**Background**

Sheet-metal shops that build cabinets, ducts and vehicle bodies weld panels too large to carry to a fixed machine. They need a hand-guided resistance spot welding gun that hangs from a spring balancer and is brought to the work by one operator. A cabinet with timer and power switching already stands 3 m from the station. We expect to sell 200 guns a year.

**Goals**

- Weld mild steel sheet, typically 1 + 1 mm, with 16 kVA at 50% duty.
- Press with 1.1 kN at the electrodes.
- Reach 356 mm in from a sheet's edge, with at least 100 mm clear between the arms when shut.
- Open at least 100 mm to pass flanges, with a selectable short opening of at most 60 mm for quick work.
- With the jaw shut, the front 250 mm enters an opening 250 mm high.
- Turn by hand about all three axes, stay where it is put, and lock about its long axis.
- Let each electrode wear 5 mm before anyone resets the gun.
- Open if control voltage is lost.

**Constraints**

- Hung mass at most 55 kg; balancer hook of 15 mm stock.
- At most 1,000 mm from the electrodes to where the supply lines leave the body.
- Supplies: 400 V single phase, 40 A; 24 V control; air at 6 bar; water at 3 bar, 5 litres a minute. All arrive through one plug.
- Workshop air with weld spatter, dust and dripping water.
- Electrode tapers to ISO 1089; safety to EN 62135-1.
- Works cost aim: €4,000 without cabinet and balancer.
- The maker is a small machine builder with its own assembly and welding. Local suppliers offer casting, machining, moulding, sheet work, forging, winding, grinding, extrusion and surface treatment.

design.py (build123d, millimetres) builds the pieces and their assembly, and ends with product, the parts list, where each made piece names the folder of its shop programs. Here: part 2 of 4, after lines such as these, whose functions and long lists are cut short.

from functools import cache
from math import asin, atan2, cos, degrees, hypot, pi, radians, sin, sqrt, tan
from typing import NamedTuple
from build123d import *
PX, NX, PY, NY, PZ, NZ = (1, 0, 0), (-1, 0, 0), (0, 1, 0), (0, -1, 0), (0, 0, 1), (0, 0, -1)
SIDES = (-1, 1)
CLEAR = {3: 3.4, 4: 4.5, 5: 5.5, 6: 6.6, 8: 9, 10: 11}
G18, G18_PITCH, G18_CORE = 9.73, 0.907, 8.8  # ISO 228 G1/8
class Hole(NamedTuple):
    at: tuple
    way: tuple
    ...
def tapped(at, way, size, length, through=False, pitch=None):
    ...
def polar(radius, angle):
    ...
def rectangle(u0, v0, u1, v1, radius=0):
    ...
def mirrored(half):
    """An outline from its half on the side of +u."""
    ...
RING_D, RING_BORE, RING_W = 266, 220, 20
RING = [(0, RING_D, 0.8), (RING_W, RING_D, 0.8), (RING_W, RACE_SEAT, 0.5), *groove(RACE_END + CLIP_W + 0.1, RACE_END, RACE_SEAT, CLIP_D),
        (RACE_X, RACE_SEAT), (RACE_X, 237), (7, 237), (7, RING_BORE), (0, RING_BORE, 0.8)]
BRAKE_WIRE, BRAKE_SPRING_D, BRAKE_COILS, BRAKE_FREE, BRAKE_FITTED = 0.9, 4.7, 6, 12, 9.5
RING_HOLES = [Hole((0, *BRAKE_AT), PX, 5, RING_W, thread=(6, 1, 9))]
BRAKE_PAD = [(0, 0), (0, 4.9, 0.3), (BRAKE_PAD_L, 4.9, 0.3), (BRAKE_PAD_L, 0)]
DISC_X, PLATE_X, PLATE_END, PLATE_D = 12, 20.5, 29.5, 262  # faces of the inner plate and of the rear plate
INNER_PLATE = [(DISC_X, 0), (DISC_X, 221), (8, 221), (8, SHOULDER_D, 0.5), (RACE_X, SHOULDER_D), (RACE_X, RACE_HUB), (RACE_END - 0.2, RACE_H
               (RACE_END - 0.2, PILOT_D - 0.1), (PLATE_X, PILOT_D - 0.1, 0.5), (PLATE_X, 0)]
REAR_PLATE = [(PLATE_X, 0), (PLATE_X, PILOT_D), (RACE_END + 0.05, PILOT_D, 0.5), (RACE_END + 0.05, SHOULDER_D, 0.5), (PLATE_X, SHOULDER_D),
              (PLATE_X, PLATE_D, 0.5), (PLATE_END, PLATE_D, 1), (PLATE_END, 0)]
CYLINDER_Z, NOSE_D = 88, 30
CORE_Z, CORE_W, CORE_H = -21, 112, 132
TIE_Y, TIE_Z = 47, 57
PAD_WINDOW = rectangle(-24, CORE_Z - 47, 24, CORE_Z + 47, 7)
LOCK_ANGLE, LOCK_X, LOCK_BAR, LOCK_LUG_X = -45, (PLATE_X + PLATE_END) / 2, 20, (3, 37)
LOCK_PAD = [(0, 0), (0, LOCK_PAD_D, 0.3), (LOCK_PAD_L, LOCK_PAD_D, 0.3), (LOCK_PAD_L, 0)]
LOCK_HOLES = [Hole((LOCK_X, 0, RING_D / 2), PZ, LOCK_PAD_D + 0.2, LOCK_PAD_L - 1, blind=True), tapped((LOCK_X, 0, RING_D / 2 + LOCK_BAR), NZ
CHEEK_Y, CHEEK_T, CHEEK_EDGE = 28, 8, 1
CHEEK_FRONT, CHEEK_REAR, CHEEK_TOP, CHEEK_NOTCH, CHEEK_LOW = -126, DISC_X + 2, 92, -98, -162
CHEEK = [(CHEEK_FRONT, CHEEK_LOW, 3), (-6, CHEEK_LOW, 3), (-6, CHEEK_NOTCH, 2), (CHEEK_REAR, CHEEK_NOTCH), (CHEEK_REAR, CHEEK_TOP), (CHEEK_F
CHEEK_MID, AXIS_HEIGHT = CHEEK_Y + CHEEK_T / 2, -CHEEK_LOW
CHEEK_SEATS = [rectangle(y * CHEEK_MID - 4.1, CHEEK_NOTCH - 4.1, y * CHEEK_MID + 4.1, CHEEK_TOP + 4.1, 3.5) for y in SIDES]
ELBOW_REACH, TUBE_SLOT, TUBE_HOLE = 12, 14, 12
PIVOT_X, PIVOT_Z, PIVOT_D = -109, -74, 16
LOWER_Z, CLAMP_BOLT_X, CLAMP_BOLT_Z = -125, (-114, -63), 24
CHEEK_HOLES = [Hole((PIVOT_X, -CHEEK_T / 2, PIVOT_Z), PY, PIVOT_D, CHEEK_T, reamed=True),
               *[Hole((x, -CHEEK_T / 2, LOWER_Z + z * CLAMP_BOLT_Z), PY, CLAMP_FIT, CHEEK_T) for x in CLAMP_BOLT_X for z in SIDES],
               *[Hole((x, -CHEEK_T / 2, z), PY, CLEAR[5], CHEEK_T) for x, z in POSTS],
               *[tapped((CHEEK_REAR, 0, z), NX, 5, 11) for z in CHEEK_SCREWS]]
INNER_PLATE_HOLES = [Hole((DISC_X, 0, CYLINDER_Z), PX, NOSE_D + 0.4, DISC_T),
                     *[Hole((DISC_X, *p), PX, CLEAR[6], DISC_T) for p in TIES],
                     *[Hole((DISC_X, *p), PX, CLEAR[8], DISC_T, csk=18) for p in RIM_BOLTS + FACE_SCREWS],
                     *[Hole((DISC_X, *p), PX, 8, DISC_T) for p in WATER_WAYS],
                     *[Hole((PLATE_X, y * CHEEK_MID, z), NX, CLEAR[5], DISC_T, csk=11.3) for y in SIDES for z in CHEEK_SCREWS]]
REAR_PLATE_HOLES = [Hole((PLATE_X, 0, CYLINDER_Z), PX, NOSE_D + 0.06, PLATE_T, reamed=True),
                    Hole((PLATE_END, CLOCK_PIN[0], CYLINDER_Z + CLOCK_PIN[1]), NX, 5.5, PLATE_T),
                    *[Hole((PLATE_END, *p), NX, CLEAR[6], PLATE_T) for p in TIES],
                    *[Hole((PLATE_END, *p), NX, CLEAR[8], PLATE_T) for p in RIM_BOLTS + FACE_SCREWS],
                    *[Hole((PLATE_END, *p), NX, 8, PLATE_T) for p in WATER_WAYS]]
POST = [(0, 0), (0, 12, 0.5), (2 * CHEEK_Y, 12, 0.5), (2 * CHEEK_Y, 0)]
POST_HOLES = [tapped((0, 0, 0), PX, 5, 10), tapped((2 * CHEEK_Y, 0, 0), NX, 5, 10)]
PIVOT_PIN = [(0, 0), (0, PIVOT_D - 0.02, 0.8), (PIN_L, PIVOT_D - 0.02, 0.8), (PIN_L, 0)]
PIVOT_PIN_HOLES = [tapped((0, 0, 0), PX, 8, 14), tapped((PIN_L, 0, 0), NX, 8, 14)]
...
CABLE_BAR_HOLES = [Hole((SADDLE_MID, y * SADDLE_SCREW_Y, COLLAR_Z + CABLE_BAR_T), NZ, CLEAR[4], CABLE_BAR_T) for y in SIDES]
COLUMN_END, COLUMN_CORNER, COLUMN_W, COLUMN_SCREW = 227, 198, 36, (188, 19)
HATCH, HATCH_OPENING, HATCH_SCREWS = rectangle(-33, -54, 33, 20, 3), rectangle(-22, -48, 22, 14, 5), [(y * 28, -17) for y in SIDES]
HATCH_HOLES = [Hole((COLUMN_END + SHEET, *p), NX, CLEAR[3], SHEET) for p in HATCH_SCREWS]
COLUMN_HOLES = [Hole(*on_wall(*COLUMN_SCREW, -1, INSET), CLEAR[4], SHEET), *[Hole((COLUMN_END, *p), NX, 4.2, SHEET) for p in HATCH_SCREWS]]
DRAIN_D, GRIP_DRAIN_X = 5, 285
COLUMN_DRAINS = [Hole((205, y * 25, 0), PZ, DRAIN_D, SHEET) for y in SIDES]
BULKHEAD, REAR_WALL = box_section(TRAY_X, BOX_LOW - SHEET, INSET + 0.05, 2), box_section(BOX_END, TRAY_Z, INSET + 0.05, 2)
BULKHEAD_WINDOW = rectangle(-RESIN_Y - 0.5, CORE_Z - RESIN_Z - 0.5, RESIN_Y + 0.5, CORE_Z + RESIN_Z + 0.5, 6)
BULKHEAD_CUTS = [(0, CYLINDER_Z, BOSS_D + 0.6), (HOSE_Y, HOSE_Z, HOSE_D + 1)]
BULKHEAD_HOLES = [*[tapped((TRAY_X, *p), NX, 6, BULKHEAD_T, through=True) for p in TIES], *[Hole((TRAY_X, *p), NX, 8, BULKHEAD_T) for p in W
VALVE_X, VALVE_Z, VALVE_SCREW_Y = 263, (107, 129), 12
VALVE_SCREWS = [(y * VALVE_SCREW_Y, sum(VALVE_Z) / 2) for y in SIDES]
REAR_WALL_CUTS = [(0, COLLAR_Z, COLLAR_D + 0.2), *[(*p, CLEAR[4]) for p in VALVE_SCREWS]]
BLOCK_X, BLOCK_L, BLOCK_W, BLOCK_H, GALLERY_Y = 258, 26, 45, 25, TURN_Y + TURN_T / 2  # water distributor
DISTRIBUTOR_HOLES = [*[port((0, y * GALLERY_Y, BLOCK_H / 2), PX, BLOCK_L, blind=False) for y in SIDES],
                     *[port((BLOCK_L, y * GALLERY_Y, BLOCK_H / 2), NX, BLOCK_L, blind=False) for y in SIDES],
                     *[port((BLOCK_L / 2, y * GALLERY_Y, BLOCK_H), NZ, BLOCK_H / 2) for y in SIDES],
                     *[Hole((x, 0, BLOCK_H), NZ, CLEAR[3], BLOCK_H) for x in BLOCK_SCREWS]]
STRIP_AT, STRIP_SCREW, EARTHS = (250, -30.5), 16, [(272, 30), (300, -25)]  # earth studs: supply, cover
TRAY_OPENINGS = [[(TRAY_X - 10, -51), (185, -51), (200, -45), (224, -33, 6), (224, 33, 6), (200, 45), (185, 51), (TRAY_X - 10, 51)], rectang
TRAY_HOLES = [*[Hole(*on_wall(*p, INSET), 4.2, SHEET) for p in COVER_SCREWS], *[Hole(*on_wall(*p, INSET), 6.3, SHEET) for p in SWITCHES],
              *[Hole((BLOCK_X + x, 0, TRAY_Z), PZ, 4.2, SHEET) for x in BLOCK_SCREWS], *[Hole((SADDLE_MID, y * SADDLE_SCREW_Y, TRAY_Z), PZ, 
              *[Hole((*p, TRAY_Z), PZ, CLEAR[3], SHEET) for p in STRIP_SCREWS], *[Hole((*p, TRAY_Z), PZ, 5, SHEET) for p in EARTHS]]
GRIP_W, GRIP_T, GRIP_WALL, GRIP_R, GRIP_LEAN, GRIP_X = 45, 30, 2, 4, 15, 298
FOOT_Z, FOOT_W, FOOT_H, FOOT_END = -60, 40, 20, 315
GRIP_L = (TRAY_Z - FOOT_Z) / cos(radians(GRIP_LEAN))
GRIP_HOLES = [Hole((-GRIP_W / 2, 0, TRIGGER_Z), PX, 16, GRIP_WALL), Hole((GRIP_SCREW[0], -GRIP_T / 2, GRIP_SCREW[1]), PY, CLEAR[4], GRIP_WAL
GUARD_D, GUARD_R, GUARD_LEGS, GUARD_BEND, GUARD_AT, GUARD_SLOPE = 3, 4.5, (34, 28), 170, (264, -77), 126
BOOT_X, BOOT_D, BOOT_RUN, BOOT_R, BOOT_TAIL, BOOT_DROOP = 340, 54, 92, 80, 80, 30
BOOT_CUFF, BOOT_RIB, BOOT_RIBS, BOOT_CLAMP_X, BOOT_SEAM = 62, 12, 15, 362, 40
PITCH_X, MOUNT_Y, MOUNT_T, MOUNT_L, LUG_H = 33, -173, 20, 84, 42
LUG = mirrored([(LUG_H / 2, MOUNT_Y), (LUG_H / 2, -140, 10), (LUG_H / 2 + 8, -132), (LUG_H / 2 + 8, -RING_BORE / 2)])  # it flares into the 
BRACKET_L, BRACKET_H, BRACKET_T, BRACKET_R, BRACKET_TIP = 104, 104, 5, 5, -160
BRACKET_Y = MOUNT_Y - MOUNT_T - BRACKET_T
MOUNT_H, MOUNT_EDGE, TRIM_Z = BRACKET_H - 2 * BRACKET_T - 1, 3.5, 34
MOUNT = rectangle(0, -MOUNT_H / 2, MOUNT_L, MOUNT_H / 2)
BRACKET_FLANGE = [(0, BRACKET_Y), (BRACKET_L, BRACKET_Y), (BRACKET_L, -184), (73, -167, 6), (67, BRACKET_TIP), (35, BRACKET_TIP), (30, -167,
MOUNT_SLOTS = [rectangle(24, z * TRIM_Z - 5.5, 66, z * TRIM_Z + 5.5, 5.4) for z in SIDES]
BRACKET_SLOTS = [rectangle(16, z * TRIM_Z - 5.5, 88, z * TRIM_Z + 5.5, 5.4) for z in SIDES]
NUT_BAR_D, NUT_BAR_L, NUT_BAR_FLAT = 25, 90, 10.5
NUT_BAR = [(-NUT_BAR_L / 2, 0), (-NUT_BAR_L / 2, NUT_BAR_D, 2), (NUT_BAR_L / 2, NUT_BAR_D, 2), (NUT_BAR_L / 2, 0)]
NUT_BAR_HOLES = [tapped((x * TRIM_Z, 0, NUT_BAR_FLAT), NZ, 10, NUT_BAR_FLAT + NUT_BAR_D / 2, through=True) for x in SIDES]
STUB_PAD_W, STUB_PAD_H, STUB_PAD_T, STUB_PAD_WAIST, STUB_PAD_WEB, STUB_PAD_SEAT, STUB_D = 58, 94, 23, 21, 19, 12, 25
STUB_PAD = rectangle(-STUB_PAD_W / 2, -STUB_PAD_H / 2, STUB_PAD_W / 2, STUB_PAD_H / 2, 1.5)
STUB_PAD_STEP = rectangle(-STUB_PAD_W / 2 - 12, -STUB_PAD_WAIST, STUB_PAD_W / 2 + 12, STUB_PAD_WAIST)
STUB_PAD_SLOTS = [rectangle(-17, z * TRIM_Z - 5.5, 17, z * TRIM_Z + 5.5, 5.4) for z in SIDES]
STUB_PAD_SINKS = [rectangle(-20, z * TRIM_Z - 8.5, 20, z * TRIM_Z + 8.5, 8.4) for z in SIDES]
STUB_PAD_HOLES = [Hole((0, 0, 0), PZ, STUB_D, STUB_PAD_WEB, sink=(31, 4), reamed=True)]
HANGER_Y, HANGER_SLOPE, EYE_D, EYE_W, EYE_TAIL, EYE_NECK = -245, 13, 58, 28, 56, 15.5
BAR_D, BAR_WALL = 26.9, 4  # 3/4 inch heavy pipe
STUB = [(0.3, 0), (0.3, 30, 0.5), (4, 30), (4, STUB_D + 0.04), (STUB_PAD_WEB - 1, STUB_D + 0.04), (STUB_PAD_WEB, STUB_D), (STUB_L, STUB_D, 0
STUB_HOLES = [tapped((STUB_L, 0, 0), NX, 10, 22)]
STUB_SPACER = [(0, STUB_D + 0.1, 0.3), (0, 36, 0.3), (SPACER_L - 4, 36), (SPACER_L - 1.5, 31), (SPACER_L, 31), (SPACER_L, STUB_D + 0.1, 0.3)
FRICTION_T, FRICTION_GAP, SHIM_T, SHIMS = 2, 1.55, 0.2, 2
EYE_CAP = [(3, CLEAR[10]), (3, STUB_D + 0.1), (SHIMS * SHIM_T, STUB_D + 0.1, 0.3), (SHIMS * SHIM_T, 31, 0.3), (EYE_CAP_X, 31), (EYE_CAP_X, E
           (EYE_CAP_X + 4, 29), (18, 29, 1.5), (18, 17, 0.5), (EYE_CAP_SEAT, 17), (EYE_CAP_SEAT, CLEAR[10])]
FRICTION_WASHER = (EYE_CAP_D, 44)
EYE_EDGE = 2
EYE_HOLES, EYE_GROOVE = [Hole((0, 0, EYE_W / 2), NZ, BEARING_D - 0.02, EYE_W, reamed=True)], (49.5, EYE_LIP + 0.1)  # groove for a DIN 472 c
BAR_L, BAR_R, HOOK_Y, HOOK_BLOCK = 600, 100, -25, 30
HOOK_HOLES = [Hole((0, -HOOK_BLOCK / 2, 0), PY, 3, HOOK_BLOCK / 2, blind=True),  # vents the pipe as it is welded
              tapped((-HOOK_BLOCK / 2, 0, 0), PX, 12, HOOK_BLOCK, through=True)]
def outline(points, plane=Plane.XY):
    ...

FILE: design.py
def chamfered(section):
    """The corners (place, radius) of a turned piece's half section."""
    plain, corners = [Vector(x, d / 2) for x, d, *_ in section], []
    for k, (_, _, *edge) in enumerate(section):
        here = plain[k]
        ends = [here + (plain[n] - here).normalized() * edge[0] for n in (k - 1, (k + 1) % len(plain))] if edge else [here]
        corners += [(p.X, p.Y) for p in ends]
    return corners


def spin(section, mode=Mode.ADD):
    revolve(outline(chamfered(section)), Axis.X, mode=mode)


def slab(points, plane, start, end, mode=Mode.ADD):
    extrude(outline(points, plane.offset(start)), amount=end - start, dir=plane.z_dir, mode=mode)


def brick(x0, x1, y0, y1, z0, z1, mode=Mode.ADD):
    with Locations(((x0 + x1) / 2, (y0 + y1) / 2, (z0 + z1) / 2)):
        Box(abs(x1 - x0), abs(y1 - y0), abs(z1 - z0), mode=mode)


def rod(at, way, d, length, mode=Mode.ADD):
    with Locations(Plane(at, z_dir=way)):
        Cylinder(d / 2, length, align=(Align.CENTER, Align.CENTER, Align.MIN), mode=mode)


def cone(at, way, d, length):
    with Locations(Plane(at, z_dir=way)):
        Cone(d / 2, 0, length, align=(Align.CENTER, Align.CENTER, Align.MIN), mode=Mode.SUBTRACT)


def hexagon(af, start, end, plane=Plane.XY, mode=Mode.ADD):
    slab([polar(af / sqrt(3), 60 * k) for k in range(6)], plane, start, end, mode)


def drill(holes):
    for hole in holes:
        rod(hole.at, hole.way, hole.d, hole.depth, Mode.SUBTRACT)
        if hole.blind:
            cone(Vector(hole.at) + Vector(hole.way) * hole.depth, hole.way, hole.d, hole.d / 2 / tan(radians(hole.point / 2)))
        if hole.thread:
            rod(hole.at, hole.way, hole.thread[0], hole.thread[2], Mode.SUBTRACT)
        if hole.sink:
            rod(hole.at, hole.way, *hole.sink, Mode.SUBTRACT)
        if hole.mouth:
            cone(hole.at, hole.way, hole.mouth, hole.mouth / 2)


def turned(section, holes=()):
    with BuildPart() as piece:
        spin(section)
        drill(holes)
    return piece.part


def flat(points, thickness, holes=()):
    with BuildPart() as piece:
        slab(points, Plane.XY, 0, thickness)
        drill(holes)
    return piece.part


def track(points):
    """An open line through (u, v, corner radius)."""
    with BuildLine() as line:
        FilletPolyline(*[p[:2] for p in points], radius=[p[2] for p in points[1:-1]])
    return line.wire()


def bent(path, d, wall=0.0, edge=0.0):
    with BuildPart() as piece:
        with BuildSketch(Plane(path @ 0, z_dir=path % 0)):
            Circle(d / 2)
            if wall:
                Circle(d / 2 - wall, mode=Mode.SUBTRACT)
        sweep(path=path)
        if edge:
            chamfer([face.outer_wire().edge() for face in piece.faces().filter_by(GeomType.PLANE)], edge)
    return piece.part


# ================================================================ swivel ring, bracket and hanger
def make_swivel_ring():
    return turned(RING, RING_HOLES)


def make_brake_pad():
    return turned(BRAKE_PAD)


def make_brake_spring():
    return make_ring(BRAKE_SPRING_D - 2 * BRAKE_WIRE, BRAKE_SPRING_D, BRAKE_FITTED)


def make_lock_lug():
    with BuildPart() as piece:
        brick(*LOCK_LUG_X, -LOCK_BAR / 2, LOCK_BAR / 2, RING_D / 2, RING_D / 2 + LOCK_BAR)
        drill(LOCK_HOLES)
    return piece.part


def make_lock_pad():
    return turned(LOCK_PAD)


def make_ring_lug():
    with BuildPart() as piece:
        slab([(y, z, *radius) for z, y, *radius in LUG], Plane.YZ, 0, RING_W)
        rod((0, 0, 0), PX, RING_D, RING_W, Mode.SUBTRACT)
    return piece.part


def make_mount_block():
    with BuildPart() as piece:
        slab(MOUNT, Plane.XY, 0, MOUNT_T)
        chamfer(piece.edges().filter_by(Axis.X).group_by(Axis.Z)[-1], MOUNT_EDGE)  # clears the bracket's bends
        for slot in MOUNT_SLOTS:
            slab(slot, Plane.XY, 0, MOUNT_T, Mode.SUBTRACT)
    return piece.part


def bracket_channel():
    out, inner = BRACKET_H / 2, BRACKET_H / 2 - BRACKET_T
    with BuildPart() as piece:
        slab([(BRACKET_TIP, out), (BRACKET_Y, out, BRACKET_R + BRACKET_T), (BRACKET_Y, -out, BRACKET_R + BRACKET_T), (BRACKET_TIP, -out), (BRACKET_TIP, -inner),
              (BRACKET_Y + BRACKET_T, -inner, BRACKET_R), (BRACKET_Y + BRACKET_T, inner, BRACKET_R), (BRACKET_TIP, inner)], Plane.YZ, 0, BRACKET_L)
        slab(BRACKET_FLANGE, Plane.XY, -out - 1, out + 1, Mode.INTERSECT)
    return piece.part


def make_slide_bracket():
    with BuildPart() as piece:
        add(bracket_channel())
        for slot in BRACKET_SLOTS:
            slab(slot, Plane.XZ, -BRACKET_Y - BRACKET_T, -BRACKET_Y, Mode.SUBTRACT)
    return piece.part


def make_nut_bar():
    with BuildPart() as piece:
        spin(NUT_BAR)
        split(bisect_by=Plane.XY.offset(NUT_BAR_FLAT), keep=Keep.BOTTOM)
        drill(NUT_BAR_HOLES)
    return piece.part


def make_stub_pad():
    with BuildPart() as piece:
        slab(STUB_PAD, Plane.XY, 0, STUB_PAD_T)
        slab(STUB_PAD_STEP, Plane.XY, STUB_PAD_WEB, STUB_PAD_T, Mode.SUBTRACT)
        for slot, sink in zip(STUB_PAD_SLOTS, STUB_PAD_SINKS):
            slab(slot, Plane.XY, 0, STUB_PAD_T, Mode.SUBTRACT)
            slab(sink, Plane.XY, STUB_PAD_SEAT, STUB_PAD_T, Mode.SUBTRACT)
        drill(STUB_PAD_HOLES)
    return piece.part


def make_stub():
    return turned(STUB, STUB_HOLES)


def make_stub_spacer():
    return turned(STUB_SPACER)


def make_eye_cap():
    return turned(EYE_CAP)


def make_friction_washer():
    with BuildPart() as piece:
        rod((0, 0, 0), PZ, FRICTION_WASHER[0], FRICTION_T)
        rod((0, 0, 0), PZ, FRICTION_WASHER[1], FRICTION_T, Mode.SUBTRACT)
    return piece.part


def eye_outline():
    with BuildSketch() as sketch:
        Circle(EYE_D / 2)
        reach = hypot(EYE_TAIL, EYE_W / 2)
        touch = polar(EYE_D / 2, 180 - degrees(atan2(EYE_W / 2, EYE_TAIL)) - 90 + degrees(asin(EYE_D / 2 / reach)))
        Polygon((-EYE_TAIL, EYE_W / 2), (-EYE_TAIL, -EYE_W / 2), (touch[0], -touch[1]), touch, align=None)
    return sketch.sketch


def make_hanger_eye():
    with BuildPart() as piece:
        extrude(eye_outline(), amount=EYE_W / 2, both=True)
        fillet([e for e in piece.edges().filter_by(Axis.Z, reverse=True) if e.center().X > 1 - EYE_TAIL], EYE_EDGE)
        spin([(-EYE_TAIL, EYE_W), (EYE_NECK - EYE_TAIL, EYE_W + 2 * EYE_NECK * tan(radians(30))), (EYE_NECK - EYE_TAIL, 2 * EYE_D), (-EYE_TAIL, 2 * EYE_D)], Mode.SUBTRACT)
        drill(EYE_HOLES)
        Cylinder(EYE_GROOVE[0] / 2, EYE_GROOVE[1], mode=Mode.SUBTRACT)
        cone((0, 0, -EYE_W / 2), PZ, EYE_HOLES[0].mouth, EYE_HOLES[0].mouth / 2)
    return piece.part


def hanger_line():
    return track([(-EYE_TAIL, 0), (-BAR_L, 0, BAR_R), (-BAR_L, HOOK_Y - HOOK_BLOCK / 2 - HANGER_Y)])


def make_hanger_bar():
    return bent(hanger_line(), BAR_D, BAR_WALL)


def make_hook_block():
    with BuildPart() as piece:
        Box(HOOK_BLOCK, HOOK_BLOCK, HOOK_BLOCK)
        drill(HOOK_HOLES)
    return piece.part


# ================================================================ frame and jaw
def make_inner_plate():
    with BuildPart() as piece:
        spin(INNER_PLATE)
        slab(PAD_WINDOW, Plane.YZ, DISC_X, PLATE_X, Mode.SUBTRACT)
        for seat in CHEEK_SEATS:
            slab(seat, Plane.YZ, DISC_X, CHEEK_REAR, Mode.SUBTRACT)
        drill(INNER_PLATE_HOLES)
    return piece.part


def make_rear_plate():
    with BuildPart() as piece:
        spin(REAR_PLATE)
        slab(PAD_WINDOW, Plane.YZ, PLATE_X, PLATE_END, Mode.SUBTRACT)
        drill(REAR_PLATE_HOLES)
    return piece.part


def tube_ways():
    """Hole and slot for the water tubes to the arms' rear elbows."""
    start, end = (swung((UPPER_REAR + ELBOW_REACH, UPPER_Z), tilt) for tilt in (TILT, TILT - OPENING))
    with BuildSketch(Plane.XZ) as ways:
        SlotCenterPoint((Vector(start) + Vector(end)) / 2, start, TUBE_SLOT)
        with Locations((LOWER_FRONT + LOWER_L + ELBOW_REACH, LOWER_Z)):
            Circle(TUBE_HOLE / 2)
    return ways.sketch


def side_plate(side, ways=None):
    rear, front = (Vector(x, side * CHEEK_T / 2, z) for x, z, *_ in CHEEK[-2:])
    with BuildPart() as piece:
        slab(CHEEK, Plane.XZ, -CHEEK_T / 2, CHEEK_T / 2)
        with BuildSketch(Plane(rear, x_dir=PY, z_dir=front - rear)) as edge:
            RegularPolygon(CHEEK_EDGE, 4)
        extrude(edge.sketch, amount=(front - rear).length + 5, both=True, mode=Mode.SUBTRACT)
        if ways:
            extrude(ways, amount=CHEEK_T, both=True, mode=Mode.SUBTRACT)
        drill(CHEEK_HOLES)
    return piece.part


def make_side_plate():
    return side_plate(-1)


def make_far_side_plate():
    return side_plate(1, tube_ways())


def make_spacer_post():
    return turned(POST, POST_HOLES)


def make_pivot_pin():
    return turned(PIVOT_PIN, PIVOT_PIN_HOLES)


def make_pivot_cap():
    return turned(PIVOT_CAP)


def make_pivot_insulator():
    return turned(PIVOT_LINER)


def make_pivot_bush():
    return turned(PIVOT_BUSH)


def make_arm_clamp():
    with BuildPart() as piece:
        brick(0, CLAMP_L, -CHEEK_Y, CHEEK_Y, -CLAMP_DOWN, CLAMP_UP)
        drill(ARM_CLAMP_HOLES)
        brick(0, CLAMP_L, -SLIT / 2, SLIT / 2, -CLAMP_DOWN, 0, Mode.SUBTRACT)
    return piece.part


def lever_outline():
    with BuildSketch(Plane.XZ) as sketch:
        Circle(LEVER_EYE)
        Rectangle(LEVER_T, LEVER_TOP, align=(Align.CENTER, Align.MIN))
        fillet([v for v in sketch.vertices() if 5 < v.Y < LEVER_EYE], 12)
        Polygon(*[p[:2] for p in rectangle(0, HEEL_LOW, HEEL_END, HEEL_TOP)], align=None)
        fillet([v for v in sketch.vertices() if LEVER_EYE + 20 < v.Y < UPPER_Z and v.X < HEEL_END - 1], HEEL_R)
    return sketch.sketch


def make_rocker_lever():
    with BuildPart() as piece:
        extrude(lever_outline(), amount=LEVER_W / 2, both=True)
        drill(LEVER_HOLES)
        brick(-LEVER_T / 2, LEVER_T / 2, -SLIT / 2, SLIT / 2, UPPER_Z, LEVER_TOP, Mode.SUBTRACT)
    return piece.part


def make_rocker_head():
    with BuildPart() as piece:
        slab(HEAD, Plane.XZ, -HEAD_W / 2, HEAD_W / 2)
        drill(HEAD_HOLES)
    return piece.part


def make_link():
    with BuildPart() as piece:
        slab(LINK, Plane.XZ, -LINK_W / 2, LINK_W / 2)
        for start, end in ((-LINK_H, LINK_WEB[0]), (LINK_WEB[1], LINK_L + LINK_H)):
            slab(LINK_FORK, Plane.YZ, start, end, Mode.SUBTRACT)
        drill(LINK_HOLES)
    return piece.part


def make_link_insulator():
    return turned(LINK_LINER)


def make_rod_block():
    with BuildPart() as piece:
        slab(ROD_BLOCK, Plane.XZ, -ROD_BLOCK_W / 2, ROD_BLOCK_W / 2)
        drill(ROD_BLOCK_HOLES)
    return piece.part


def make_nut_plate():
    return flat(NUT_PLATE, NUT_PLATE_T, NUT_PLATE_HOLES)


def make_bus_bar():
    with BuildPart() as piece:
        slab([(BUS_FRONT, BUS_Z), (BUS_X, BUS_Z, BUS_R + BUS_T), (BUS_X, BUS_TOP), (BUS_X - BUS_T, BUS_TOP), (BUS_X - BUS_T, BUS_Z + BUS_T, BUS_R), (BUS_FRONT, BUS_Z + BUS_T)],
             Plane.XZ, -BUS_W / 2, BUS_W / 2)
        drill(BUS_HOLES)
    return piece.part


# ================================================================ arms
def arm(section, holes, seat=None):
    with BuildPart() as piece:
        spin(section)
        if seat:
            slab(seat, Plane.XY, HEAD_FOOT - UPPER_Z, ARM_D, Mode.SUBTRACT)
        drill(holes)
        brick(0, ARM_SLIT[1], -ARM_SLIT[0] / 2, ARM_SLIT[0] / 2, -ARM_D, ARM_D, Mode.SUBTRACT)
    return piece.part


def make_lower_arm():
    return arm(LOWER_ARM, LOWER_ARM_HOLES)


def make_upper_arm():
    return arm(UPPER_ARM, UPPER_ARM_HOLES, ARM_SEAT)


def sleeve_holes(port_x):
    return [Hole((port_x - BAND_W, SLEEVE_D / 2, 0), NY, SLEEVE_HOLE, 6)]


def sleeve(length, port_x, notch=None):
    with BuildPart() as piece:
        spin([(0, SLEEVE_BORE), (0, SLEEVE_D), (length, SLEEVE_D), (length, SLEEVE_BORE)])
        drill(sleeve_holes(port_x))
        if notch:
            slab(notch, Plane.XY, 0, SLEEVE_D, Mode.SUBTRACT)
    return piece.part


def make_lower_sleeve():
    return sleeve(LOWER_SLEEVE_L, LOWER_PORT)


def make_upper_sleeve():
    return sleeve(UPPER_SLEEVE_L, UPPER_PORT, SLEEVE_NOTCH)


def mitred(section, mitre):
    with BuildPart() as piece:
        spin(section)
        split(bisect_by=Plane((0, 0, 0), z_dir=(cos(radians(mitre)), 0, -sin(radians(mitre)))))
    return piece.part


def make_lower_holder():
    return mitred(holder_section(LOWER_HOLDER_L), LOWER_MITRE)


def make_upper_holder():
    return mitred(holder_section(UPPER_HOLDER_L), UPPER_MITRE)


def make_lower_leg():
    return mitred(leg_section(LOWER_LEG), LOWER_MITRE)


def make_upper_leg():
    return mitred(leg_section(UPPER_LEG), UPPER_MITRE)


def make_lower_electrode():
    return turned(LOWER_ELECTRODE, LOWER_ELECTRODE_HOLES)


def make_electrode_shank():
    with BuildPart() as piece:
        spin(ELECTRODE_SHANK)
        hexagon(SHANK_AF, -TAPER_L, SHANK_L + SHANK_OVER, Plane.YZ, Mode.INTERSECT)
        add(CRANKED * turned([(TIP_FLOOR, 0), *TIP_SOCKET, (TIP_L, 2 * SHANK_AF), (TIP_L, 0)]), mode=Mode.SUBTRACT)
        drill(SHANK_HOLES)
    return piece.part


def make_electrode_tip():
    return turned(ELECTRODE_TIP, TIP_HOLES)


def water_line(run, leg, bend):
    return track([(run, 0), (0, 0, DIP_R), polar(leg, 180 - bend)])


def make_lower_water_tube():
    return bent(water_line(*LOWER_DIP), DIP_D, DIP_WALL, DIP_EDGE)


def make_upper_water_tube():
    return bent(water_line(*UPPER_DIP), DIP_D, DIP_WALL, DIP_EDGE)


def make_tube_carrier():
    """It centres the inner tube in the holder's rear end; the water returns past its flats."""
    with BuildPart() as piece:
        with BuildSketch() as section:
            Circle(HOLDER_BORE / 2 - 0.1)
            Rectangle(HOLDER_BORE, CARRIER_W, mode=Mode.INTERSECT)
            Circle(DIP_D / 2 + 0.05, mode=Mode.SUBTRACT)
        extrude(section.sketch, amount=CARRIER_T)
    return piece.part


def make_tube_seat():
    return turned(TUBE_SEAT)


# ================================================================ cylinder
def make_barrel():
    return turned(BARREL)


def make_cylinder_head():
    return turned(CYLINDER_HEAD, HEAD_HOLES_AIR)


def make_cylinder_cap():
    return turned(CYLINDER_CAP, CAP_HOLES)


def make_rod_bush():
    return turned(ROD_BUSH)


def make_gland_nut():
    with BuildPart() as piece:
        spin(GLAND_NUT)
        for y, z in ((NOSE_D, GLAND_SLOT[0] / 2), (GLAND_SLOT[0] / 2, NOSE_D)):
            brick(0, GLAND_SLOT[1], -y, y, -z, z, Mode.SUBTRACT)
    return piece.part


def make_piston():
    return turned(PISTON)


def make_piston_rod():
    return turned(PISTON_ROD, ROD_HOLES)

def make_tail_rod():
    return turned(TAIL_ROD, TAIL_HOLES)


def make_tail_cover():
    return turned(TAIL_COVER, TAIL_COVER_HOLES)


# ================================================================ transformer
def rib_gaps(start, end):
    """Where each groove between the ribs begins."""
    count = int((end - start) / RIB_PITCH)
    return [(start + end - RIB_GAP) / 2 + (k - (count - 1) / 2) * RIB_PITCH for k in range(count)]


def ribbed(start, end):
    """The transformer's outline, with ribs round its corners."""
    slab(RIB_ROOT, Plane.YZ, start, end)
    gaps = rib_gaps(start, end)
    add([extrude(outline(CORE_OUTLINE, Plane.YZ.offset(a)), amount=b - a, dir=PX, mode=Mode.PRIVATE) for a, b in zip([start, *(x + RIB_GAP for x in gaps)], [*gaps, end])])


def make_end_frame():
    with BuildPart() as piece:
        ribbed(-FRAME_L, 0)
        slab(RESIN, Plane.YZ, -FRAME_L, 0, Mode.SUBTRACT)
        drill(FRAME_HOLES)
    return piece.part


def make_secondary_turn():
    with BuildPart() as piece:
        slab(TURN, Plane.XY, 0, TURN_T)
        lane = Face(track(LANE).offset_2d(LANE_W / 2)).moved(Pos(0, 0, TURN_T))  # the water goes out and back in one turn
        extrude(lane, amount=LANE_DEPTH, dir=NZ, mode=Mode.SUBTRACT)
        drill(TURN_HOLES)
    return piece.part


def make_secondary_lid():
    return flat(TURN, LID_T, pin_holes(LID_T))


def make_bridge():
    return flat(BRIDGE, 2 * TURN_Y, pin_holes(2 * TURN_Y))


def terminal_pad(face):
    with BuildPart() as piece:
        brick(face, -FRAME_L, -PAD_Y, PAD_Y, PAD_LOW, COIL_OUT)
        slab(PAD_NOTCH, Plane.YZ, TAB_END, -FRAME_L, Mode.SUBTRACT)
    return piece.part


def make_upper_pad():
    with BuildPart() as piece:
        add(terminal_pad(UPPER_PAD[0]))
        brick(UPPER_PAD[0], PAD_BACK, -PAD_Y, PAD_Y, PAD_FOOT, PAD_LOW)
        slab(SHIELD_SEAT, Plane.YZ, UPPER_PAD[0], UPPER_PAD[0] + SHIELD_T, Mode.SUBTRACT)
        drill(UPPER_PAD_HOLES)
    return piece.part


def make_lower_pad():
    with BuildPart() as piece:
        add(terminal_pad(LOWER_PAD[0]))
        drill(LOWER_PAD_HOLES)
    return piece.part


def make_shunt_shield():
    with BuildPart() as piece:
        slab(SHIELD, Plane.YZ, UPPER_PAD[0], UPPER_PAD[0] + SHIELD_T)
        drill(SHIELD_HOLES)
    return piece.part


@cache
def make_barrier():
    with BuildPart() as piece:
        slab(BARRIER, Plane.XY, 0, BARRIER_T)
        slab(BARRIER_EYE, Plane.XY, 0, BARRIER_T, Mode.SUBTRACT)
    return piece.part


def make_slot_liner():
    return flat(SLOT_LINER, BARRIER_T)


def make_coil_link():
    return flat(COIL_LINK, LID_T)


# ================================================================ grip housing
def make_bulkhead():
    with BuildPart() as piece:
        slab(BULKHEAD, Plane.YZ, BOX_X, TRAY_X)
        slab(BULKHEAD_WINDOW, Plane.YZ, BOX_X, TRAY_X, Mode.SUBTRACT)
        drill([Hole((BOX_X, y, z), PX, d, BULKHEAD_T) for y, z, d in BULKHEAD_CUTS] + BULKHEAD_HOLES)
    return piece.part


def make_rear_wall():
    with BuildPart() as piece:
        slab(REAR_WALL, Plane.YZ, TRAY_END, BOX_END)
        drill([Hole((TRAY_END, y, z), PX, d, WALL_T) for y, z, d in REAR_WALL_CUTS])
    return piece.part


def tapered(sections, radius, bends):
    """A solid between two sections of the housing, with its long edges bent."""
    with BuildPart() as solid:
        ConvexPolyhedron([(x, y, z) for x, points in sections for y, z, *_ in points])
        fillet([e for e in solid.edges() if e.length > 150 and bends(e.center().Z)], radius)
    return solid.part


def make_cover():
    with BuildPart() as piece:
        for inset, low, mode in ((0, COVER_LOW, Mode.ADD), (SHEET, COVER_LOW - 1, Mode.SUBTRACT)):
            add(tapered([(x, box_section(x, low, inset)) for x in (BOX_X, BOX_END)], BEND_R + SHEET - inset, lambda z: z > COVER_LOW + 1), mode=mode)
        drill(COVER_HOLES)
    return piece.part


def make_tray():
    with BuildPart() as piece:
        for inset, mode in ((0, Mode.ADD), (SHEET, Mode.SUBTRACT)):
            sections = [(x, mirrored([(box_half(x, INSET + inset), TRAY_Z + inset), (box_half(x, INSET + inset), TRAY_TOP + inset)])) for x in (TRAY_X, TRAY_END)]
            add(tapered(sections, BEND_R + SHEET - inset, lambda z: z < FLOOR_Z + 1), mode=mode)
        for opening in TRAY_OPENINGS:
            slab(opening, Plane.XY, TRAY_Z, FLOOR_Z + 1, Mode.SUBTRACT)
        drill(TRAY_HOLES)
    return piece.part


def column_outline(inset):
    half = [(TRAY_X, box_half(TRAY_X, INSET + inset)), (COLUMN_CORNER - 0.4 * inset, box_half(COLUMN_CORNER - 0.4 * inset, INSET + inset), BEND_R + SHEET - inset),
            (COLUMN_END - inset, COLUMN_W - 0.6 * inset, BEND_R + SHEET - inset)]
    return [(x, -y, *r) for x, y, *r in half] + half[::-1]


def make_column():
    with BuildPart() as piece:
        slab(column_outline(0), Plane.XY, BOX_LOW, TRAY_Z)
        slab(column_outline(SHEET), Plane.XY, BOX_LOW, TRAY_Z, Mode.SUBTRACT)
        slab(HATCH_OPENING, Plane.YZ, COLUMN_END - SHEET, COLUMN_END, Mode.SUBTRACT)
        drill(COLUMN_HOLES)
    return piece.part


def make_column_floor():
    return flat(column_outline(0), SHEET, COLUMN_DRAINS)


def make_hatch():
    with BuildPart() as piece:
        slab(HATCH, Plane.YZ, COLUMN_END, COLUMN_END + SHEET)
        drill(HATCH_HOLES)
    return piece.part


def make_cable_saddle():
    with BuildPart() as piece:
        slab(SADDLE, Plane.YZ, SADDLE_X, TRAY_END)
        slab(SADDLE_WINDOW, Plane.YZ, SADDLE_X, TRAY_END, Mode.SUBTRACT)
        drill(SADDLE_WAYS + SADDLE_HOLES)
    return piece.part


def make_cable_bar():
    with BuildPart() as piece:
        brick(SADDLE_X, TRAY_END, -SADDLE_Y, SADDLE_Y, COLLAR_Z, COLLAR_Z + CABLE_BAR_T)
        drill(CABLE_BAR_HOLES)
    return piece.part


def make_collar():
    return turned([(0, COLLAR_D - 2 * SHEET), (0, COLLAR_D), (COLLAR_L, COLLAR_D), (COLLAR_L, COLLAR_D - 2 * SHEET)])


def make_grip():
    with BuildPart() as piece:
        slab(rectangle(-GRIP_W / 2, -GRIP_T / 2, GRIP_W / 2, GRIP_T / 2, GRIP_R), Plane.XY, -GRIP_L, GRIP_L)
        slab(rectangle(GRIP_WALL - GRIP_W / 2, GRIP_WALL - GRIP_T / 2, GRIP_W / 2 - GRIP_WALL, GRIP_T / 2 - GRIP_WALL, GRIP_R - GRIP_WALL), Plane.XY, -GRIP_L, GRIP_L, Mode.SUBTRACT)
        for end in SIDES:
            split(bisect_by=Plane((0, 0, end * GRIP_L / 2), z_dir=(end * sin(radians(GRIP_LEAN)), 0, -end * cos(radians(GRIP_LEAN)))))
        drill(GRIP_HOLES)
    return piece.part


def make_grip_foot():
    with BuildPart() as piece:
        slab(mirrored([(FOOT_W / 2 - SHEET, -SHEET, BEND_R), (FOOT_W / 2 - SHEET, -FOOT_H), (FOOT_W / 2, -FOOT_H), (FOOT_W / 2, 0, BEND_R + SHEET)]), Plane.YZ, 0, FOOT_END - COLUMN_END)
        rod((GRIP_DRAIN_X - COLUMN_END, 0, 0), NZ, DRAIN_D, SHEET, Mode.SUBTRACT)
    return piece.part


def guard_line():
    with BuildLine() as path:
        leg = Line((0, 0), (GUARD_LEGS[0], 0))
        bow = JernArc(leg @ 1, leg % 1, GUARD_R, -GUARD_BEND)
        Line(bow @ 1, bow @ 1 + (bow % 1) * GUARD_LEGS[1])
    return path.wire()


def make_trigger_guard():
    return bent(guard_line(), GUARD_D)


def make_rating_plate():
    return flat(RATING_PLATE, RATING_T, [Hole((*p, 0), PZ, 2.1, RATING_T) for p in RIVETS])


def make_water_distributor():
    with BuildPart() as piece:
        brick(0, BLOCK_L, -BLOCK_W / 2, BLOCK_W / 2, 0, BLOCK_H)
        drill(DISTRIBUTOR_HOLES)
    return piece.part


# ================================================================ bought parts
def upright(section, mode=Mode.ADD):
    revolve(outline([(r, z) for z, r in chamfered(section)], Plane.XZ), Axis.Z, mode=mode)


def shank(d, length, top=0):
    return [(-length, 0), (-length, d, min(0.6, 0.12 * d)), (top, d)]


AF = {5: 8, 6: 10, 8: 13, 12: 18}
KEY = {3: 2.5, 4: 3, 5: 4, 6: 5, 8: 6, 10: 8}


def nut_body(d, height):
    corner = AF[d] / cos(radians(30))
    hexagon(AF[d], 0, height)
    upright([(0, 0), (0, AF[d]), (0.06 * AF[d], corner + 0.01), (height - 0.06 * AF[d], corner + 0.01), (height, AF[d]), (height, 0)], Mode.INTERSECT)


@cache
def make_cap_screw(d, length):
    head = {4: 7, 5: 8.5, 6: 10, 8: 13, 10: 16}[d]
    with BuildPart() as piece:
        upright([*shank(d, length), (0, head), (d, head, 0.09 * d), (d, 0)])
        hexagon(KEY[d], 0.45 * d, d, mode=Mode.SUBTRACT)
    return piece.part


@cache
def make_countersunk_screw(d, length):
    with BuildPart() as piece:
        upright([*shank(d, length, -0.62 * d), (0, 2.24 * d), (0, 0)])
        hexagon(max(KEY[d] - 1, 2), -0.44 * d, 0, mode=Mode.SUBTRACT)
    return piece.part


@cache
def make_hex_bolt(d, length):
    with BuildPart() as piece:
        nut_body(d, {6: 4, 8: 5.3}[d])
        upright([*shank(d, length), (0, 0)])
    return piece.part


@cache
def make_pan_screw(d, length):
    head, height = {3: (5.6, 2.4), 4: (8, 3.1), 5: (9.5, 3.7)}[d]
    with BuildPart() as piece:
        upright([*shank(d, length), (0, head), (height, head), (height, 0)])
        fillet(piece.edges().filter_by(GeomType.CIRCLE).sort_by(Axis.Z)[-1], 0.5 * height)
        for a, b in ((0.28, 0.06), (0.06, 0.28)):
            brick(-a * head, a * head, -b * head, b * head, 0.4 * height, height, Mode.SUBTRACT)
    return piece.part


@cache
def make_set_screw(d, length):
    with BuildPart() as piece:
        upright([*shank(d, length), (0, 0)])
        hexagon(d / 2, -0.39 * length, 0, mode=Mode.SUBTRACT)
    return piece.part


@cache
def make_nut(d, height):
    with BuildPart() as piece:
        nut_body(d, height)
        rod((0, 0, 0), PZ, d, height, Mode.SUBTRACT)
    return piece.part


@cache
def make_dome_nut(d):
    dome = 0.95 * AF[d]
    with BuildPart() as piece:
        nut_body(d, 0.8 * d)
        rod((0, 0, 0.8 * d), PZ, dome, 1.2 * d)
        fillet(piece.edges().filter_by(GeomType.CIRCLE).sort_by(Axis.Z)[-1], 0.49 * dome)
        rod((0, 0, 0), PZ, d, 1.2 * d, Mode.SUBTRACT)
    return piece.part


@cache
def make_ring(bore, d, width):
    """Washers and straight hoses."""
    with BuildPart() as piece:
        upright([(0, bore), (0, d), (width, d), (width, bore)])
    return piece.part


@cache
def make_race(seat, pitch, width):
    """One ring of a ball bearing, from its seat to the pitch circle; the row of balls is drawn on the inner ring."""
    land, ball = pitch + (0.1 if seat > pitch else -0.1), 0.2 * width
    with BuildPart() as piece:
        upright([(0, seat), (0, land), (width / 2 - ball, land), (width / 2, land + 2 * ball), (width / 2 + ball, land), (width, land), (width, seat)])
    return piece.part


@cache
def make_split_ring(bore, d, width, gap):
    with BuildPart() as piece:
        upright([(0, bore), (0, d), (width, d), (width, bore)])
        brick(0, d, -gap / 2, gap / 2, 0, width, Mode.SUBTRACT)
    return piece.part


@cache
def make_pin(d, length):
    with BuildPart() as piece:
        upright([(0, 0), (0, d, 0.1 * d), (length, d, 0.1 * d), (length, 0)])
    return piece.part


@cache
def make_threaded_rod(d, length):
    with BuildPart() as piece:
        upright([*shank(d, length), (0, 0)])
    return piece.part


@cache
def make_o_ring(bore, cord):
    with BuildPart() as piece:
        Torus((bore + cord) / 2, cord / 2)
    return piece.part


def make_rivet(d, grip):
    with BuildPart() as piece:
        upright([(1.2, 0), (1, 2), (0, 3.5), (0, d), (-grip, d), (-grip, 3.5), (-grip - 1, 2), (-grip - 1.2, 0)])
    return piece.part


def make_clinch_nut():
    with BuildPart() as piece:
        upright([(-0.9, 3), (-0.9, 4.2), (0, 4.2), (0, 6.3), (1.5, 6.3), (1.5, 3)])
    return piece.part


def make_grommet():
    with BuildPart() as piece:
        upright([(-BULKHEAD_T, 6.2), (-BULKHEAD_T, 8.1, 0.4), (0, 8.1), (0, 10), (1.2, 10, 0.4), (1.2, 6.2)])
    return piece.part


def make_stud():
    with BuildPart() as piece:
        upright([(0, 0), (0, 5), (12, 5, 0.6), (12, 0)])
    return piece.part


def make_swivel_stud():
    with BuildPart() as piece:
        hexagon(24, 0, 7)
        upright([*shank(12, 21), (0, 15), (15, 15), (15, 22), (20, 22), (20, 0)])
    return piece.part


def make_swivel_eye():
    with BuildPart() as piece:
        upright([(7.1, 15.1), (7.1, 29, 0.8), (25, 29, 3), (25, 0), (20.1, 0), (20.1, 22.1), (14.9, 22.1), (14.9, 15.1)])
        with Locations(Plane.XZ.shift_origin((0, 0, 39.5))):
            Torus(14, 4.5)
    return piece.part


KNOB_STUD = 20


def make_lock_knob():
    with BuildPart() as piece:
        upright([*shank(8, KNOB_STUD), (0, 18, 0.5), (13, 18), (13, 0)])
        with BuildSketch(Plane.XY.offset(13)) as star:
            Circle(20)
            with PolarLocations(22, 7):
                Circle(6, mode=Mode.SUBTRACT)
            fillet(star.vertices(), 2)
        extrude(star.sketch, amount=12)
        chamfer(piece.edges().group_by(Axis.Z)[-1], 1)
    return piece.part


def make_tip_tube():
    return bent(track(TIP_TUBE), DIP_D - 2 * DIP_WALL, 0.5)


FITTING_THREAD, OUTLET, UNION_L = 6, 18, 14


@cache
def make_elbow(thread, reach, flats=4.5):
    """Swivel push-in elbow for 6 mm tube; the outlet points along +x."""
    with BuildPart() as piece:
        hexagon(13 if thread > 9 else 10, 0, flats)
        upright([*shank(thread, FITTING_THREAD), (0, 10), (reach + 5.5, 10, 2), (reach + 5.5, 0)])
        rod((0, 0, reach), PX, 9, OUTLET)
        rod((7, 0, reach), PX, 11, OUTLET - 9)
        rod((0, 0, -FITTING_THREAD), PZ, 5, FITTING_THREAD + reach + 3.5, Mode.SUBTRACT)
        rod((0, 0, reach), PX, 6, OUTLET, Mode.SUBTRACT)
    return piece.part


@cache
def make_union(tube):
    with BuildPart() as piece:
        hexagon(13, 0, 6)
        upright([*shank(G18, FITTING_THREAD), (0, tube + 4.5), (UNION_L, tube + 4.5, 0.8), (UNION_L, 0)])
        rod((0, 0, -FITTING_THREAD), PZ, 5, FITTING_THREAD + UNION_L, Mode.SUBTRACT)
        rod((0, 0, 4), PZ, tube, UNION_L, Mode.SUBTRACT)
    return piece.part


def barb(start, way, crest=BARB_D):
    return [(start + way * x, d) for x, d in [(0, 7.9), (5, 7.9), (5, crest), (9, 7.9), (9, crest), (14, 7.4)]]


def make_hose_elbow():
    reach = HOSE_R - BARREL_D / 2 + 1
    with BuildPart() as piece:
        spin([(0, 0), (0, 9), (8, 9), *barb(8, 1, PUSH_ON_BARB_D), (22, 0)])
        rod((0, 0, -reach), NZ, G18, FITTING_THREAD)
        hexagon(13, -reach, 4 - reach)
        rod((0, 0, -reach), PZ, 10.5, reach + 5.5)
        rod((0, 0, 3), NZ, 5, reach + FITTING_THREAD + 3, Mode.SUBTRACT)
        rod((0, 0, 0), PX, 5.5, 22, Mode.SUBTRACT)
    return piece.part


def make_hose_splice():
    half = (HOSE_RUNS[1][0] - HOSE_RUNS[0][1]) / 2
    with BuildPart() as piece:
        spin([(-half - 14, 0), *barb(-half, -1)[::-1], (-half, 9), (half, 9), *barb(half, 1), (half + 14, 0)])
        hexagon(11, 1, half - 1, Plane.YZ)
        rod((-half - 14, 0, 0), PX, 5.5, 2 * half + 28, Mode.SUBTRACT)
    return piece.part


def make_hose_reducer():
    with BuildPart() as piece:
        spin([(-21, 0), *barb(-7, -1)[::-1], (-7, 10), (5, 10, 2), (5, 0)])
        rod((0, 0, 0), PZ, 9.5, OUTLET)
        rod((0, 0, 0), NX, 5.5, 21, Mode.SUBTRACT)
        rod((0, 0, -2), PZ, 6, OUTLET + 2, Mode.SUBTRACT)
    return piece.part


@cache
def make_worm_clamp(d, width):
    """About the x axis, with the worm on the side of +z and its head toward -y."""
    z = d / 2 + 0.3 * width + 0.7
    with BuildPart() as piece:
        spin([(-width / 2, d), (-width / 2, d + 1.4), (width / 2, d + 1.4), (width / 2, d)])
        brick(-width / 2, width / 2, -0.45 * width, 0.45 * width, d / 2 + 0.1, z)
        rod((0, -0.7 * width, z), PY, 0.6 * width, 1.4 * width)
        hexagon(0.6 * width, 0.7 * width, 1.1 * width, Plane.XZ.shift_origin((0, 0, z)))
        brick(-0.5, 0.5, -1.1 * width, -0.95 * width, z - 0.4 * width, z + 0.4 * width, Mode.SUBTRACT)
    return piece.part


BAND_LOOP = 10
BAND_HOLES = [Hole((BAND_W / 2 - 0.5, -BAND_LOOP - 3, ARM_D / 2 + 6.5), PY, CLEAR[6], BAND_LOOP), tapped((BAND_W / 2 - 0.5, 4, ARM_D / 2 + 6.5), PY, 6, BAND_LOOP, through=True)]


def make_band_clamp():
    """Bolt clamp about the x axis; its two trunnions lie on the side of +z."""
    z, loop = BAND_HOLES[0].at[2], BAND_LOOP
    with BuildPart() as piece:
        rod((0, 0, 0), PX, ARM_D + 3, BAND_W - 1)
        for y in SIDES:
            slab([(y * 5, 14), (y * 18.3, 6.5), (y * (loop + 5), z + 1.5), (y * 5, z)], Plane.YZ, 0, BAND_W - 1)
            rod((0, y * loop, z), PX, 11, BAND_W - 1)
            brick(5.5, BAND_W - 6.5, y * (loop + 3), y * 25, 7, z + 6, Mode.SUBTRACT)
            rod((BAND_W / 2 - 0.5, y * (loop + 3), 7), (0, y, 0), BAND_W - 12, 12, Mode.SUBTRACT)
        rod((0, 0, 0), PX, ARM_D + 1.2, BAND_W - 1)
        rod((0, 0, 0), PX, ARM_D, BAND_W, Mode.SUBTRACT)
        drill(BAND_HOLES)
    return piece.part


def shunt_band(start, end, clear=0):
    """The shunt's side view between two depths: from the lever's back down in a loop and up to the upper pad."""
    c, s = polar(1, TILT)
    radius = ((SHUNT_X - PIVOT_X) * c - (SHUNT_LOW - PIVOT_Z) * s - LEVER_T / 2) / (1 + c)
    with BuildSketch(Plane.XZ) as band:
        with BuildLine():
            ends = []
            for depth in (start, end):
                x, r = SHUNT_X - radius, radius - depth
                loop = ThreePointArc((x + r, SHUNT_LOW), (x, SHUNT_LOW - r), (x - r * c, SHUNT_LOW + r * s))
                ends.append((Line(loop @ 0, (x + r, CORE_Z + UPPER_PAD[1] + SHUNT_END - clear)) @ 1, Line(loop @ 1, swung((LEVER_T / 2 + depth, SHUNT_Z + SHUNT_END - clear), TILT)) @ 1))
            for a, b in zip(*ends):
                Line(a, b)
        make_face()
    return band.sketch


def make_shunt():
    """Copper leaves, pressed solid at both ends; drawn in the gun's frame."""
    pitch, (x, z) = (SHUNT_T + LEAF_GAP) / LEAVES, swung((LEVER_T / 2, SHUNT_Z), TILT)
    with BuildPart() as piece:
        extrude(shunt_band(0, SHUNT_T), amount=SHUNT_W / 2, both=True)
        extrude([shunt_band(k * pitch - LEAF_GAP, k * pitch, 2 * SHUNT_END).face() for k in range(1, LEAVES)], amount=SHUNT_W / 2, both=True, mode=Mode.SUBTRACT)
        for y in SIDES:
            rod((SHUNT_X, y * JOINT_Y, CORE_Z + UPPER_PAD[1]), NX, CLEAR[8], SHUNT_T, Mode.SUBTRACT)
            rod((x, y * JOINT_Y, z), (cos(radians(TILT)), 0, -sin(radians(TILT))), CLEAR[8], SHUNT_T, Mode.SUBTRACT)
    return piece.part


def make_core_half():
    """A bonded stack of E laminations; the packs show as ribs on its rounded edges."""
    with BuildPart() as piece:
        ribbed(0, CORE_L)
        split(bisect_by=Plane.XZ)
        for z in SIDES:
            brick(0, CORE_L, -WINDOW_Y, 0, z * WINDOW_Z[0], z * WINDOW_Z[1], Mode.SUBTRACT)
            rod((0, -TIE_Y, z * TIE_Z), PX, CLEAR[6], CORE_L, Mode.SUBTRACT)
    return piece.part


@cache
def make_coil_pair():
    """Two discs of 38 turns of 6 x 0.45 strip, with a spacer between them, that cross over at the eye; both leads are at the rear."""
    with BuildPart() as piece:
        slab(COIL, Plane.XY, 0, COIL_T)
        slab(COIL_EYE, Plane.XY, 0, COIL_T, Mode.SUBTRACT)
        for z in LEAD_Y:
            brick(CORE_L, LEAD_END, -COIL_OUT, LEAD_H - COIL_OUT, z, z + LEAD_W)
    return piece.part


def make_thermostat():
    with BuildPart() as piece:
        rod((0, 0, 0), PZ, THERMOSTAT_D, RESIN_Y - STACK_Y)
    return piece.part


def make_potting():
    """Cast under vacuum in one pour, round the windings, their joints and the supply cores, and through both windows of the core."""
    with BuildPart() as piece:
        slab(RESIN_NOSE, Plane.YZ, RESIN_FRONT, -FRAME_L)
        for start, end in ((-FRAME_L, 0), (CORE_L, RESIN_END)):
            slab(RESIN, Plane.YZ, start, end)
        for side in SIDES:
            brick(0, CORE_L, -WINDOW_Y, WINDOW_Y, side * BARRIER_IN, side * BARRIER_OUT)
        for side, half in zip(SIDES, HALVES):
            add([half * Pos(0, -TURN_Y, 0) * SIDEWAYS * flat(TURN, TURN_T + LID_T), half * terminal_pad(RESIN_FRONT)], mode=Mode.SUBTRACT)
            rod((MAINS_X, side * MAINS_Y, LEAD_H - COIL_OUT), PZ, MAINS_D, 2 * RESIN_Z, Mode.SUBTRACT)
        slab(BRIDGE, Plane.XZ, -TURN_Y, TURN_Y, Mode.SUBTRACT)
        for places, part in ((COILS, make_coil_pair()), (BARRIERS, make_barrier()), (COIL_LINKS, make_coil_link()), ([SENSOR], make_thermostat())):
            add([place * part for place in places], mode=Mode.SUBTRACT)
    return piece.part


VALVE_L, VALVE_H = TRAY_END - VALVE_X, VALVE_Z[1] - VALVE_Z[0]
VALVE_PORTS = [Hole((0, 0, 9), PX, 6, 6), Hole((0, -12, 9), PX, 6, 6), Hole((9, 0, 0), PZ, 6, 4), Hole((48, 0, COLLAR_Z + GLAND_WAYS[2][1] - VALVE_Z[0]), NX, 8, 9)]  # stroke, open, weld, supply
VALVE_HOLES = [tapped((VALVE_L, y, z - VALVE_Z[0]), NX, 4, 9) for y, z in VALVE_SCREWS]


def make_valve_island():
    with BuildPart() as piece:
        slab(rectangle(-20, 0, 20, VALVE_H, 2), Plane.YZ, 0, VALVE_L)
        brick(0, VALVE_L - 14, -0.5, 0.5, 16, VALVE_H, Mode.SUBTRACT)
        for x in (30, VALVE_L - 14):
            brick(x - 0.5, x + 0.5, -20, 20, 16, VALVE_H, Mode.SUBTRACT)
        x, _, z = VALVE_PORTS[3].at
        rod((x - 14, 0, 0), NZ, 13, 6.5 - z)
        rod((x, 0, z), NX, 12, 14)
        drill(VALVE_PORTS + VALVE_HOLES)
    return piece.part


STRIP_H, STRIP_ROW, STRIP_PITCH = 13, 3.3, 3.5
STRIP_WAYS = [7.6 * (k - 2.5) for k in range(6)]  # thermostat, two valves, trigger, two selectors; the control cable has the second row
STRIP_HOLES = [tapped((x * STRIP_SCREW, 0, 0), PZ, 3, 5.5) for x in SIDES]


def make_terminal_strip():
    with BuildPart() as piece:
        brick(-24, 24, -7, 7, 0, STRIP_H)
        for x, y, poles in [*[(x, STRIP_ROW, 2) for x in STRIP_WAYS], (0, -STRIP_ROW, 8)]:
            half = poles * STRIP_PITCH / 2 - 0.2
            brick(x - half, x + half, y - 2.4, y + 2.4, STRIP_H - 5, STRIP_H, Mode.SUBTRACT)
            with Locations((x, y, STRIP_H - 5)), GridLocations(STRIP_PITCH, 0, poles, 1):
                Box(0.8, 0.8, 4, align=(Align.CENTER, Align.CENTER, Align.MIN))
        drill(STRIP_HOLES)
    return piece.part


def make_toggle_switch():
    with BuildPart() as piece:
        brick(-6.5, 6.5, -4, 4, -13, -3)
        brick(-5, 5, -0.4, 0.4, -18.1, -13)
        upright([(-3, 0), (-3, 8), (-SHEET, 8), (-SHEET, 6), (5, 6), (5, 2.7), (14.7, 3.3, 0.8), (14.7, 0)])
    return piece.part


def make_trigger():
    with BuildPart() as piece:
        upright([(-22, 0), (-22, 15), (-7, 15), (-GRIP_WALL - 0.1, 16.8), (-GRIP_WALL - 0.1, 15.9), (0, 15.9), (0, 23), (9, 23, 0.8), (9, 19), (7, 19), (7, 18), (11, 18, 1), (11, 0)])
    return piece.part


CLIP_EYE, CLIP_HOLE = 8.5, tapped((0, 0, 0), PZ, 4, 5.5, through=True)


def make_cable_clip():
    with BuildPart() as piece:
        brick(-5, 5, -4, 4, 0, CLIP_EYE + 3)
        drill([CLIP_HOLE, Hole((0, -4, CLIP_EYE), PY, 3.6, 8)])
    return piece.part


BOOT_PATH = [(0, 0), (BOOT_RUN + BOOT_R, 0, BOOT_R), (BOOT_RUN + BOOT_R, -BOOT_R - BOOT_TAIL)]
BOOT_LINE = track(BOOT_PATH)


def in_boot(distance):
    """Place on the bellows' middle line; z runs along it."""
    share = distance / BOOT_LINE.length
    return Plane(BOOT_LINE @ share, x_dir=PZ, z_dir=BOOT_LINE % share)


def make_boot():
    with BuildPart() as piece:
        with BuildSketch(in_boot(0)) as section:
            Circle(BOOT_D / 2)
            with PolarLocations(BOOT_D / 2 - 0.1, 2, 90 - BOOT_SEAM):  # the mould's seams
                Circle(0.4)
            Circle(COLLAR_D / 2, mode=Mode.SUBTRACT)
        sweep(section.sketch, path=BOOT_LINE)
        with Locations(*[in_boot(BOOT_CUFF + BOOT_RIB * k) for k in range(BOOT_RIBS)]):
            Torus(BOOT_D / 2 - 0.3, 2.6)
    return piece.part


def make_cable_gland():
    with BuildPart() as piece:
        spin([(0, 0), (0, COLLAR_D - 2 * SHEET + 0.6, 1), (GLAND_T, COLLAR_D - 2 * SHEET + 0.6, 1), (GLAND_T, 0)])
        drill([Hole((0, y, z), PX, d, GLAND_T) for y, z, d in GLAND_WAYS])
    return piece.part


def make_hybrid_plug():
    with BuildPart() as piece:
        upright([(-28, 0), (-28, COLLAR_D, 1), (0, COLLAR_D), (0, 70, 1), (22, 70, 1), (22, 62), (8, 62), (8, 0)])
        brick(-32, 32, -4, -1, 8, 22)  # wall between the contacts and the couplings
        brick(-3, 3, 27, 32, 8, 22)  # key
        for x in (-16, 0, 16):
            rod((x, 7, 8), PZ, 6, 10)  # L1, PE, L2
            rod((x, -13 if x else -20, 8), PZ, 11, 12)  # water in, air, water out
            rod((x, -13 if x else -20, 8), PZ, 6, 12, Mode.SUBTRACT)
        with Locations((0, 19, 8)), GridLocations(STRIP_PITCH, 0, 8, 1):
            Cylinder(0.8, 7, align=(Align.CENTER, Align.CENTER, Align.MIN))
    return piece.part


# ================================================================ frames
def aim(at, way, x=None):
    """Puts a standard part's z axis along way."""
    return Location(Plane(at, x_dir=x, z_dir=way))


def along(at, way):
    """Puts a turned piece's x axis along way."""
    return Location(Plane(at, x_dir=way, z_dir=PZ if abs(way[2]) < 0.9 else PY))


def screwed(hole, depth=0.0, x=None):
    """A screw or fitting in that hole, bearing depth under its mouth."""
    return aim(Vector(hole.at) + Vector(hole.way) * depth, -Vector(hole.way), x)


GUN = Pos(0, 0, AXIS_HEIGHT)
JAW = GUN * Pos(PIVOT_X, 0, PIVOT_Z) * Rot(0, TILT, 0)
CYLINDER = GUN * Pos(0, 0, CYLINDER_Z)
CORE = GUN * Pos(CORE_X, 0, CORE_Z)
HANGER = GUN * Pos(PITCH_X, 0, 0) * Rot(0, -HANGER_SLOPE, 0)
LINKED = GUN * Pos(LINK_AT[0], 0, LINK_AT[1]) * Rot(0, -LINK_SLOPE, 0)
LOWER, UPPER = GUN * Pos(LOWER_FRONT, 0, LOWER_Z), JAW * Pos(UPPER_FRONT, 0, UPPER_Z)
LOWER_HOLDER, UPPER_HOLDER = GUN * Pos(TIP_X, 0, LOWER_Z), JAW * Pos(UPPER_ELBOW, 0, UPPER_Z) * Rot(180, 0, 0)

LOWER_SEAT = LOWER_HOLDER * Rot(0, 2 * LOWER_MITRE - 180, 0) * Rot(180, 0, 0)
UPPER_SEAT = UPPER_HOLDER * Rot(0, 2 * UPPER_MITRE - 180, 0) * Rot(180, 0, 0)
UPPER_TIP = UPPER_SEAT * Pos(UPPER_LEG, 0, 0) * CRANKED
BANDS = [LOWER * Pos(BAND_W - 0.5, 0, 0) * Rot(-90, 0, 0) * Rot(0, 0, 180), UPPER * Pos(0.5, 0, 0)]
GRIP = GUN * Pos(GRIP_X, 0, (TRAY_Z + FOOT_Z) / 2) * Rot(0, GRIP_LEAN, 0)
BLOCK = GUN * Pos(BLOCK_X, 0, FLOOR_Z)
VALVE = GUN * Pos(VALVE_X, 0, VALVE_Z[0])
BOOT = GUN * Pos(BOOT_X, 0, COLLAR_Z) * Rot(BOOT_DROOP, 0, 0)
BOOT_END = BOOT * Pos(*BOOT_PATH[-1], 0)
HOSE = GUN * Pos(0, HOSE_Y, HOSE_Z)
SIDEWAYS = Location(Plane.XZ)  # lays a flat piece in the gun's side view, its z toward -y
LOCK = GUN * Rot(LOCK_ANGLE - 90, 0, 0)
HALVES = [Rot(a, 0, 0) for a in (0, 180)]
TURNS = [CORE * half for half in HALVES]
COIL_YS = (OUTER_COIL_Y, -COIL_T / 2, -OUTER_COIL_Y - COIL_T)
COILS = [Pos(0, y + COIL_T, 0) * SIDEWAYS for y in COIL_YS]
BARRIERS = [Pos(0, y + dy, 0) * SIDEWAYS for y in COIL_YS for dy in (COIL_T + BARRIER_T, 0)]
COIL_LINKS = [half * Pos(LEAD_END - COIL_LINK_W, COIL_T / 2 - LEAD_Y[0] - LEAD_W, 0) for half in (Pos(0, 0, LEAD_H - COIL_OUT), Pos(0, 0, LEAD_H + LID_T - COIL_OUT) * HALVES[1])]
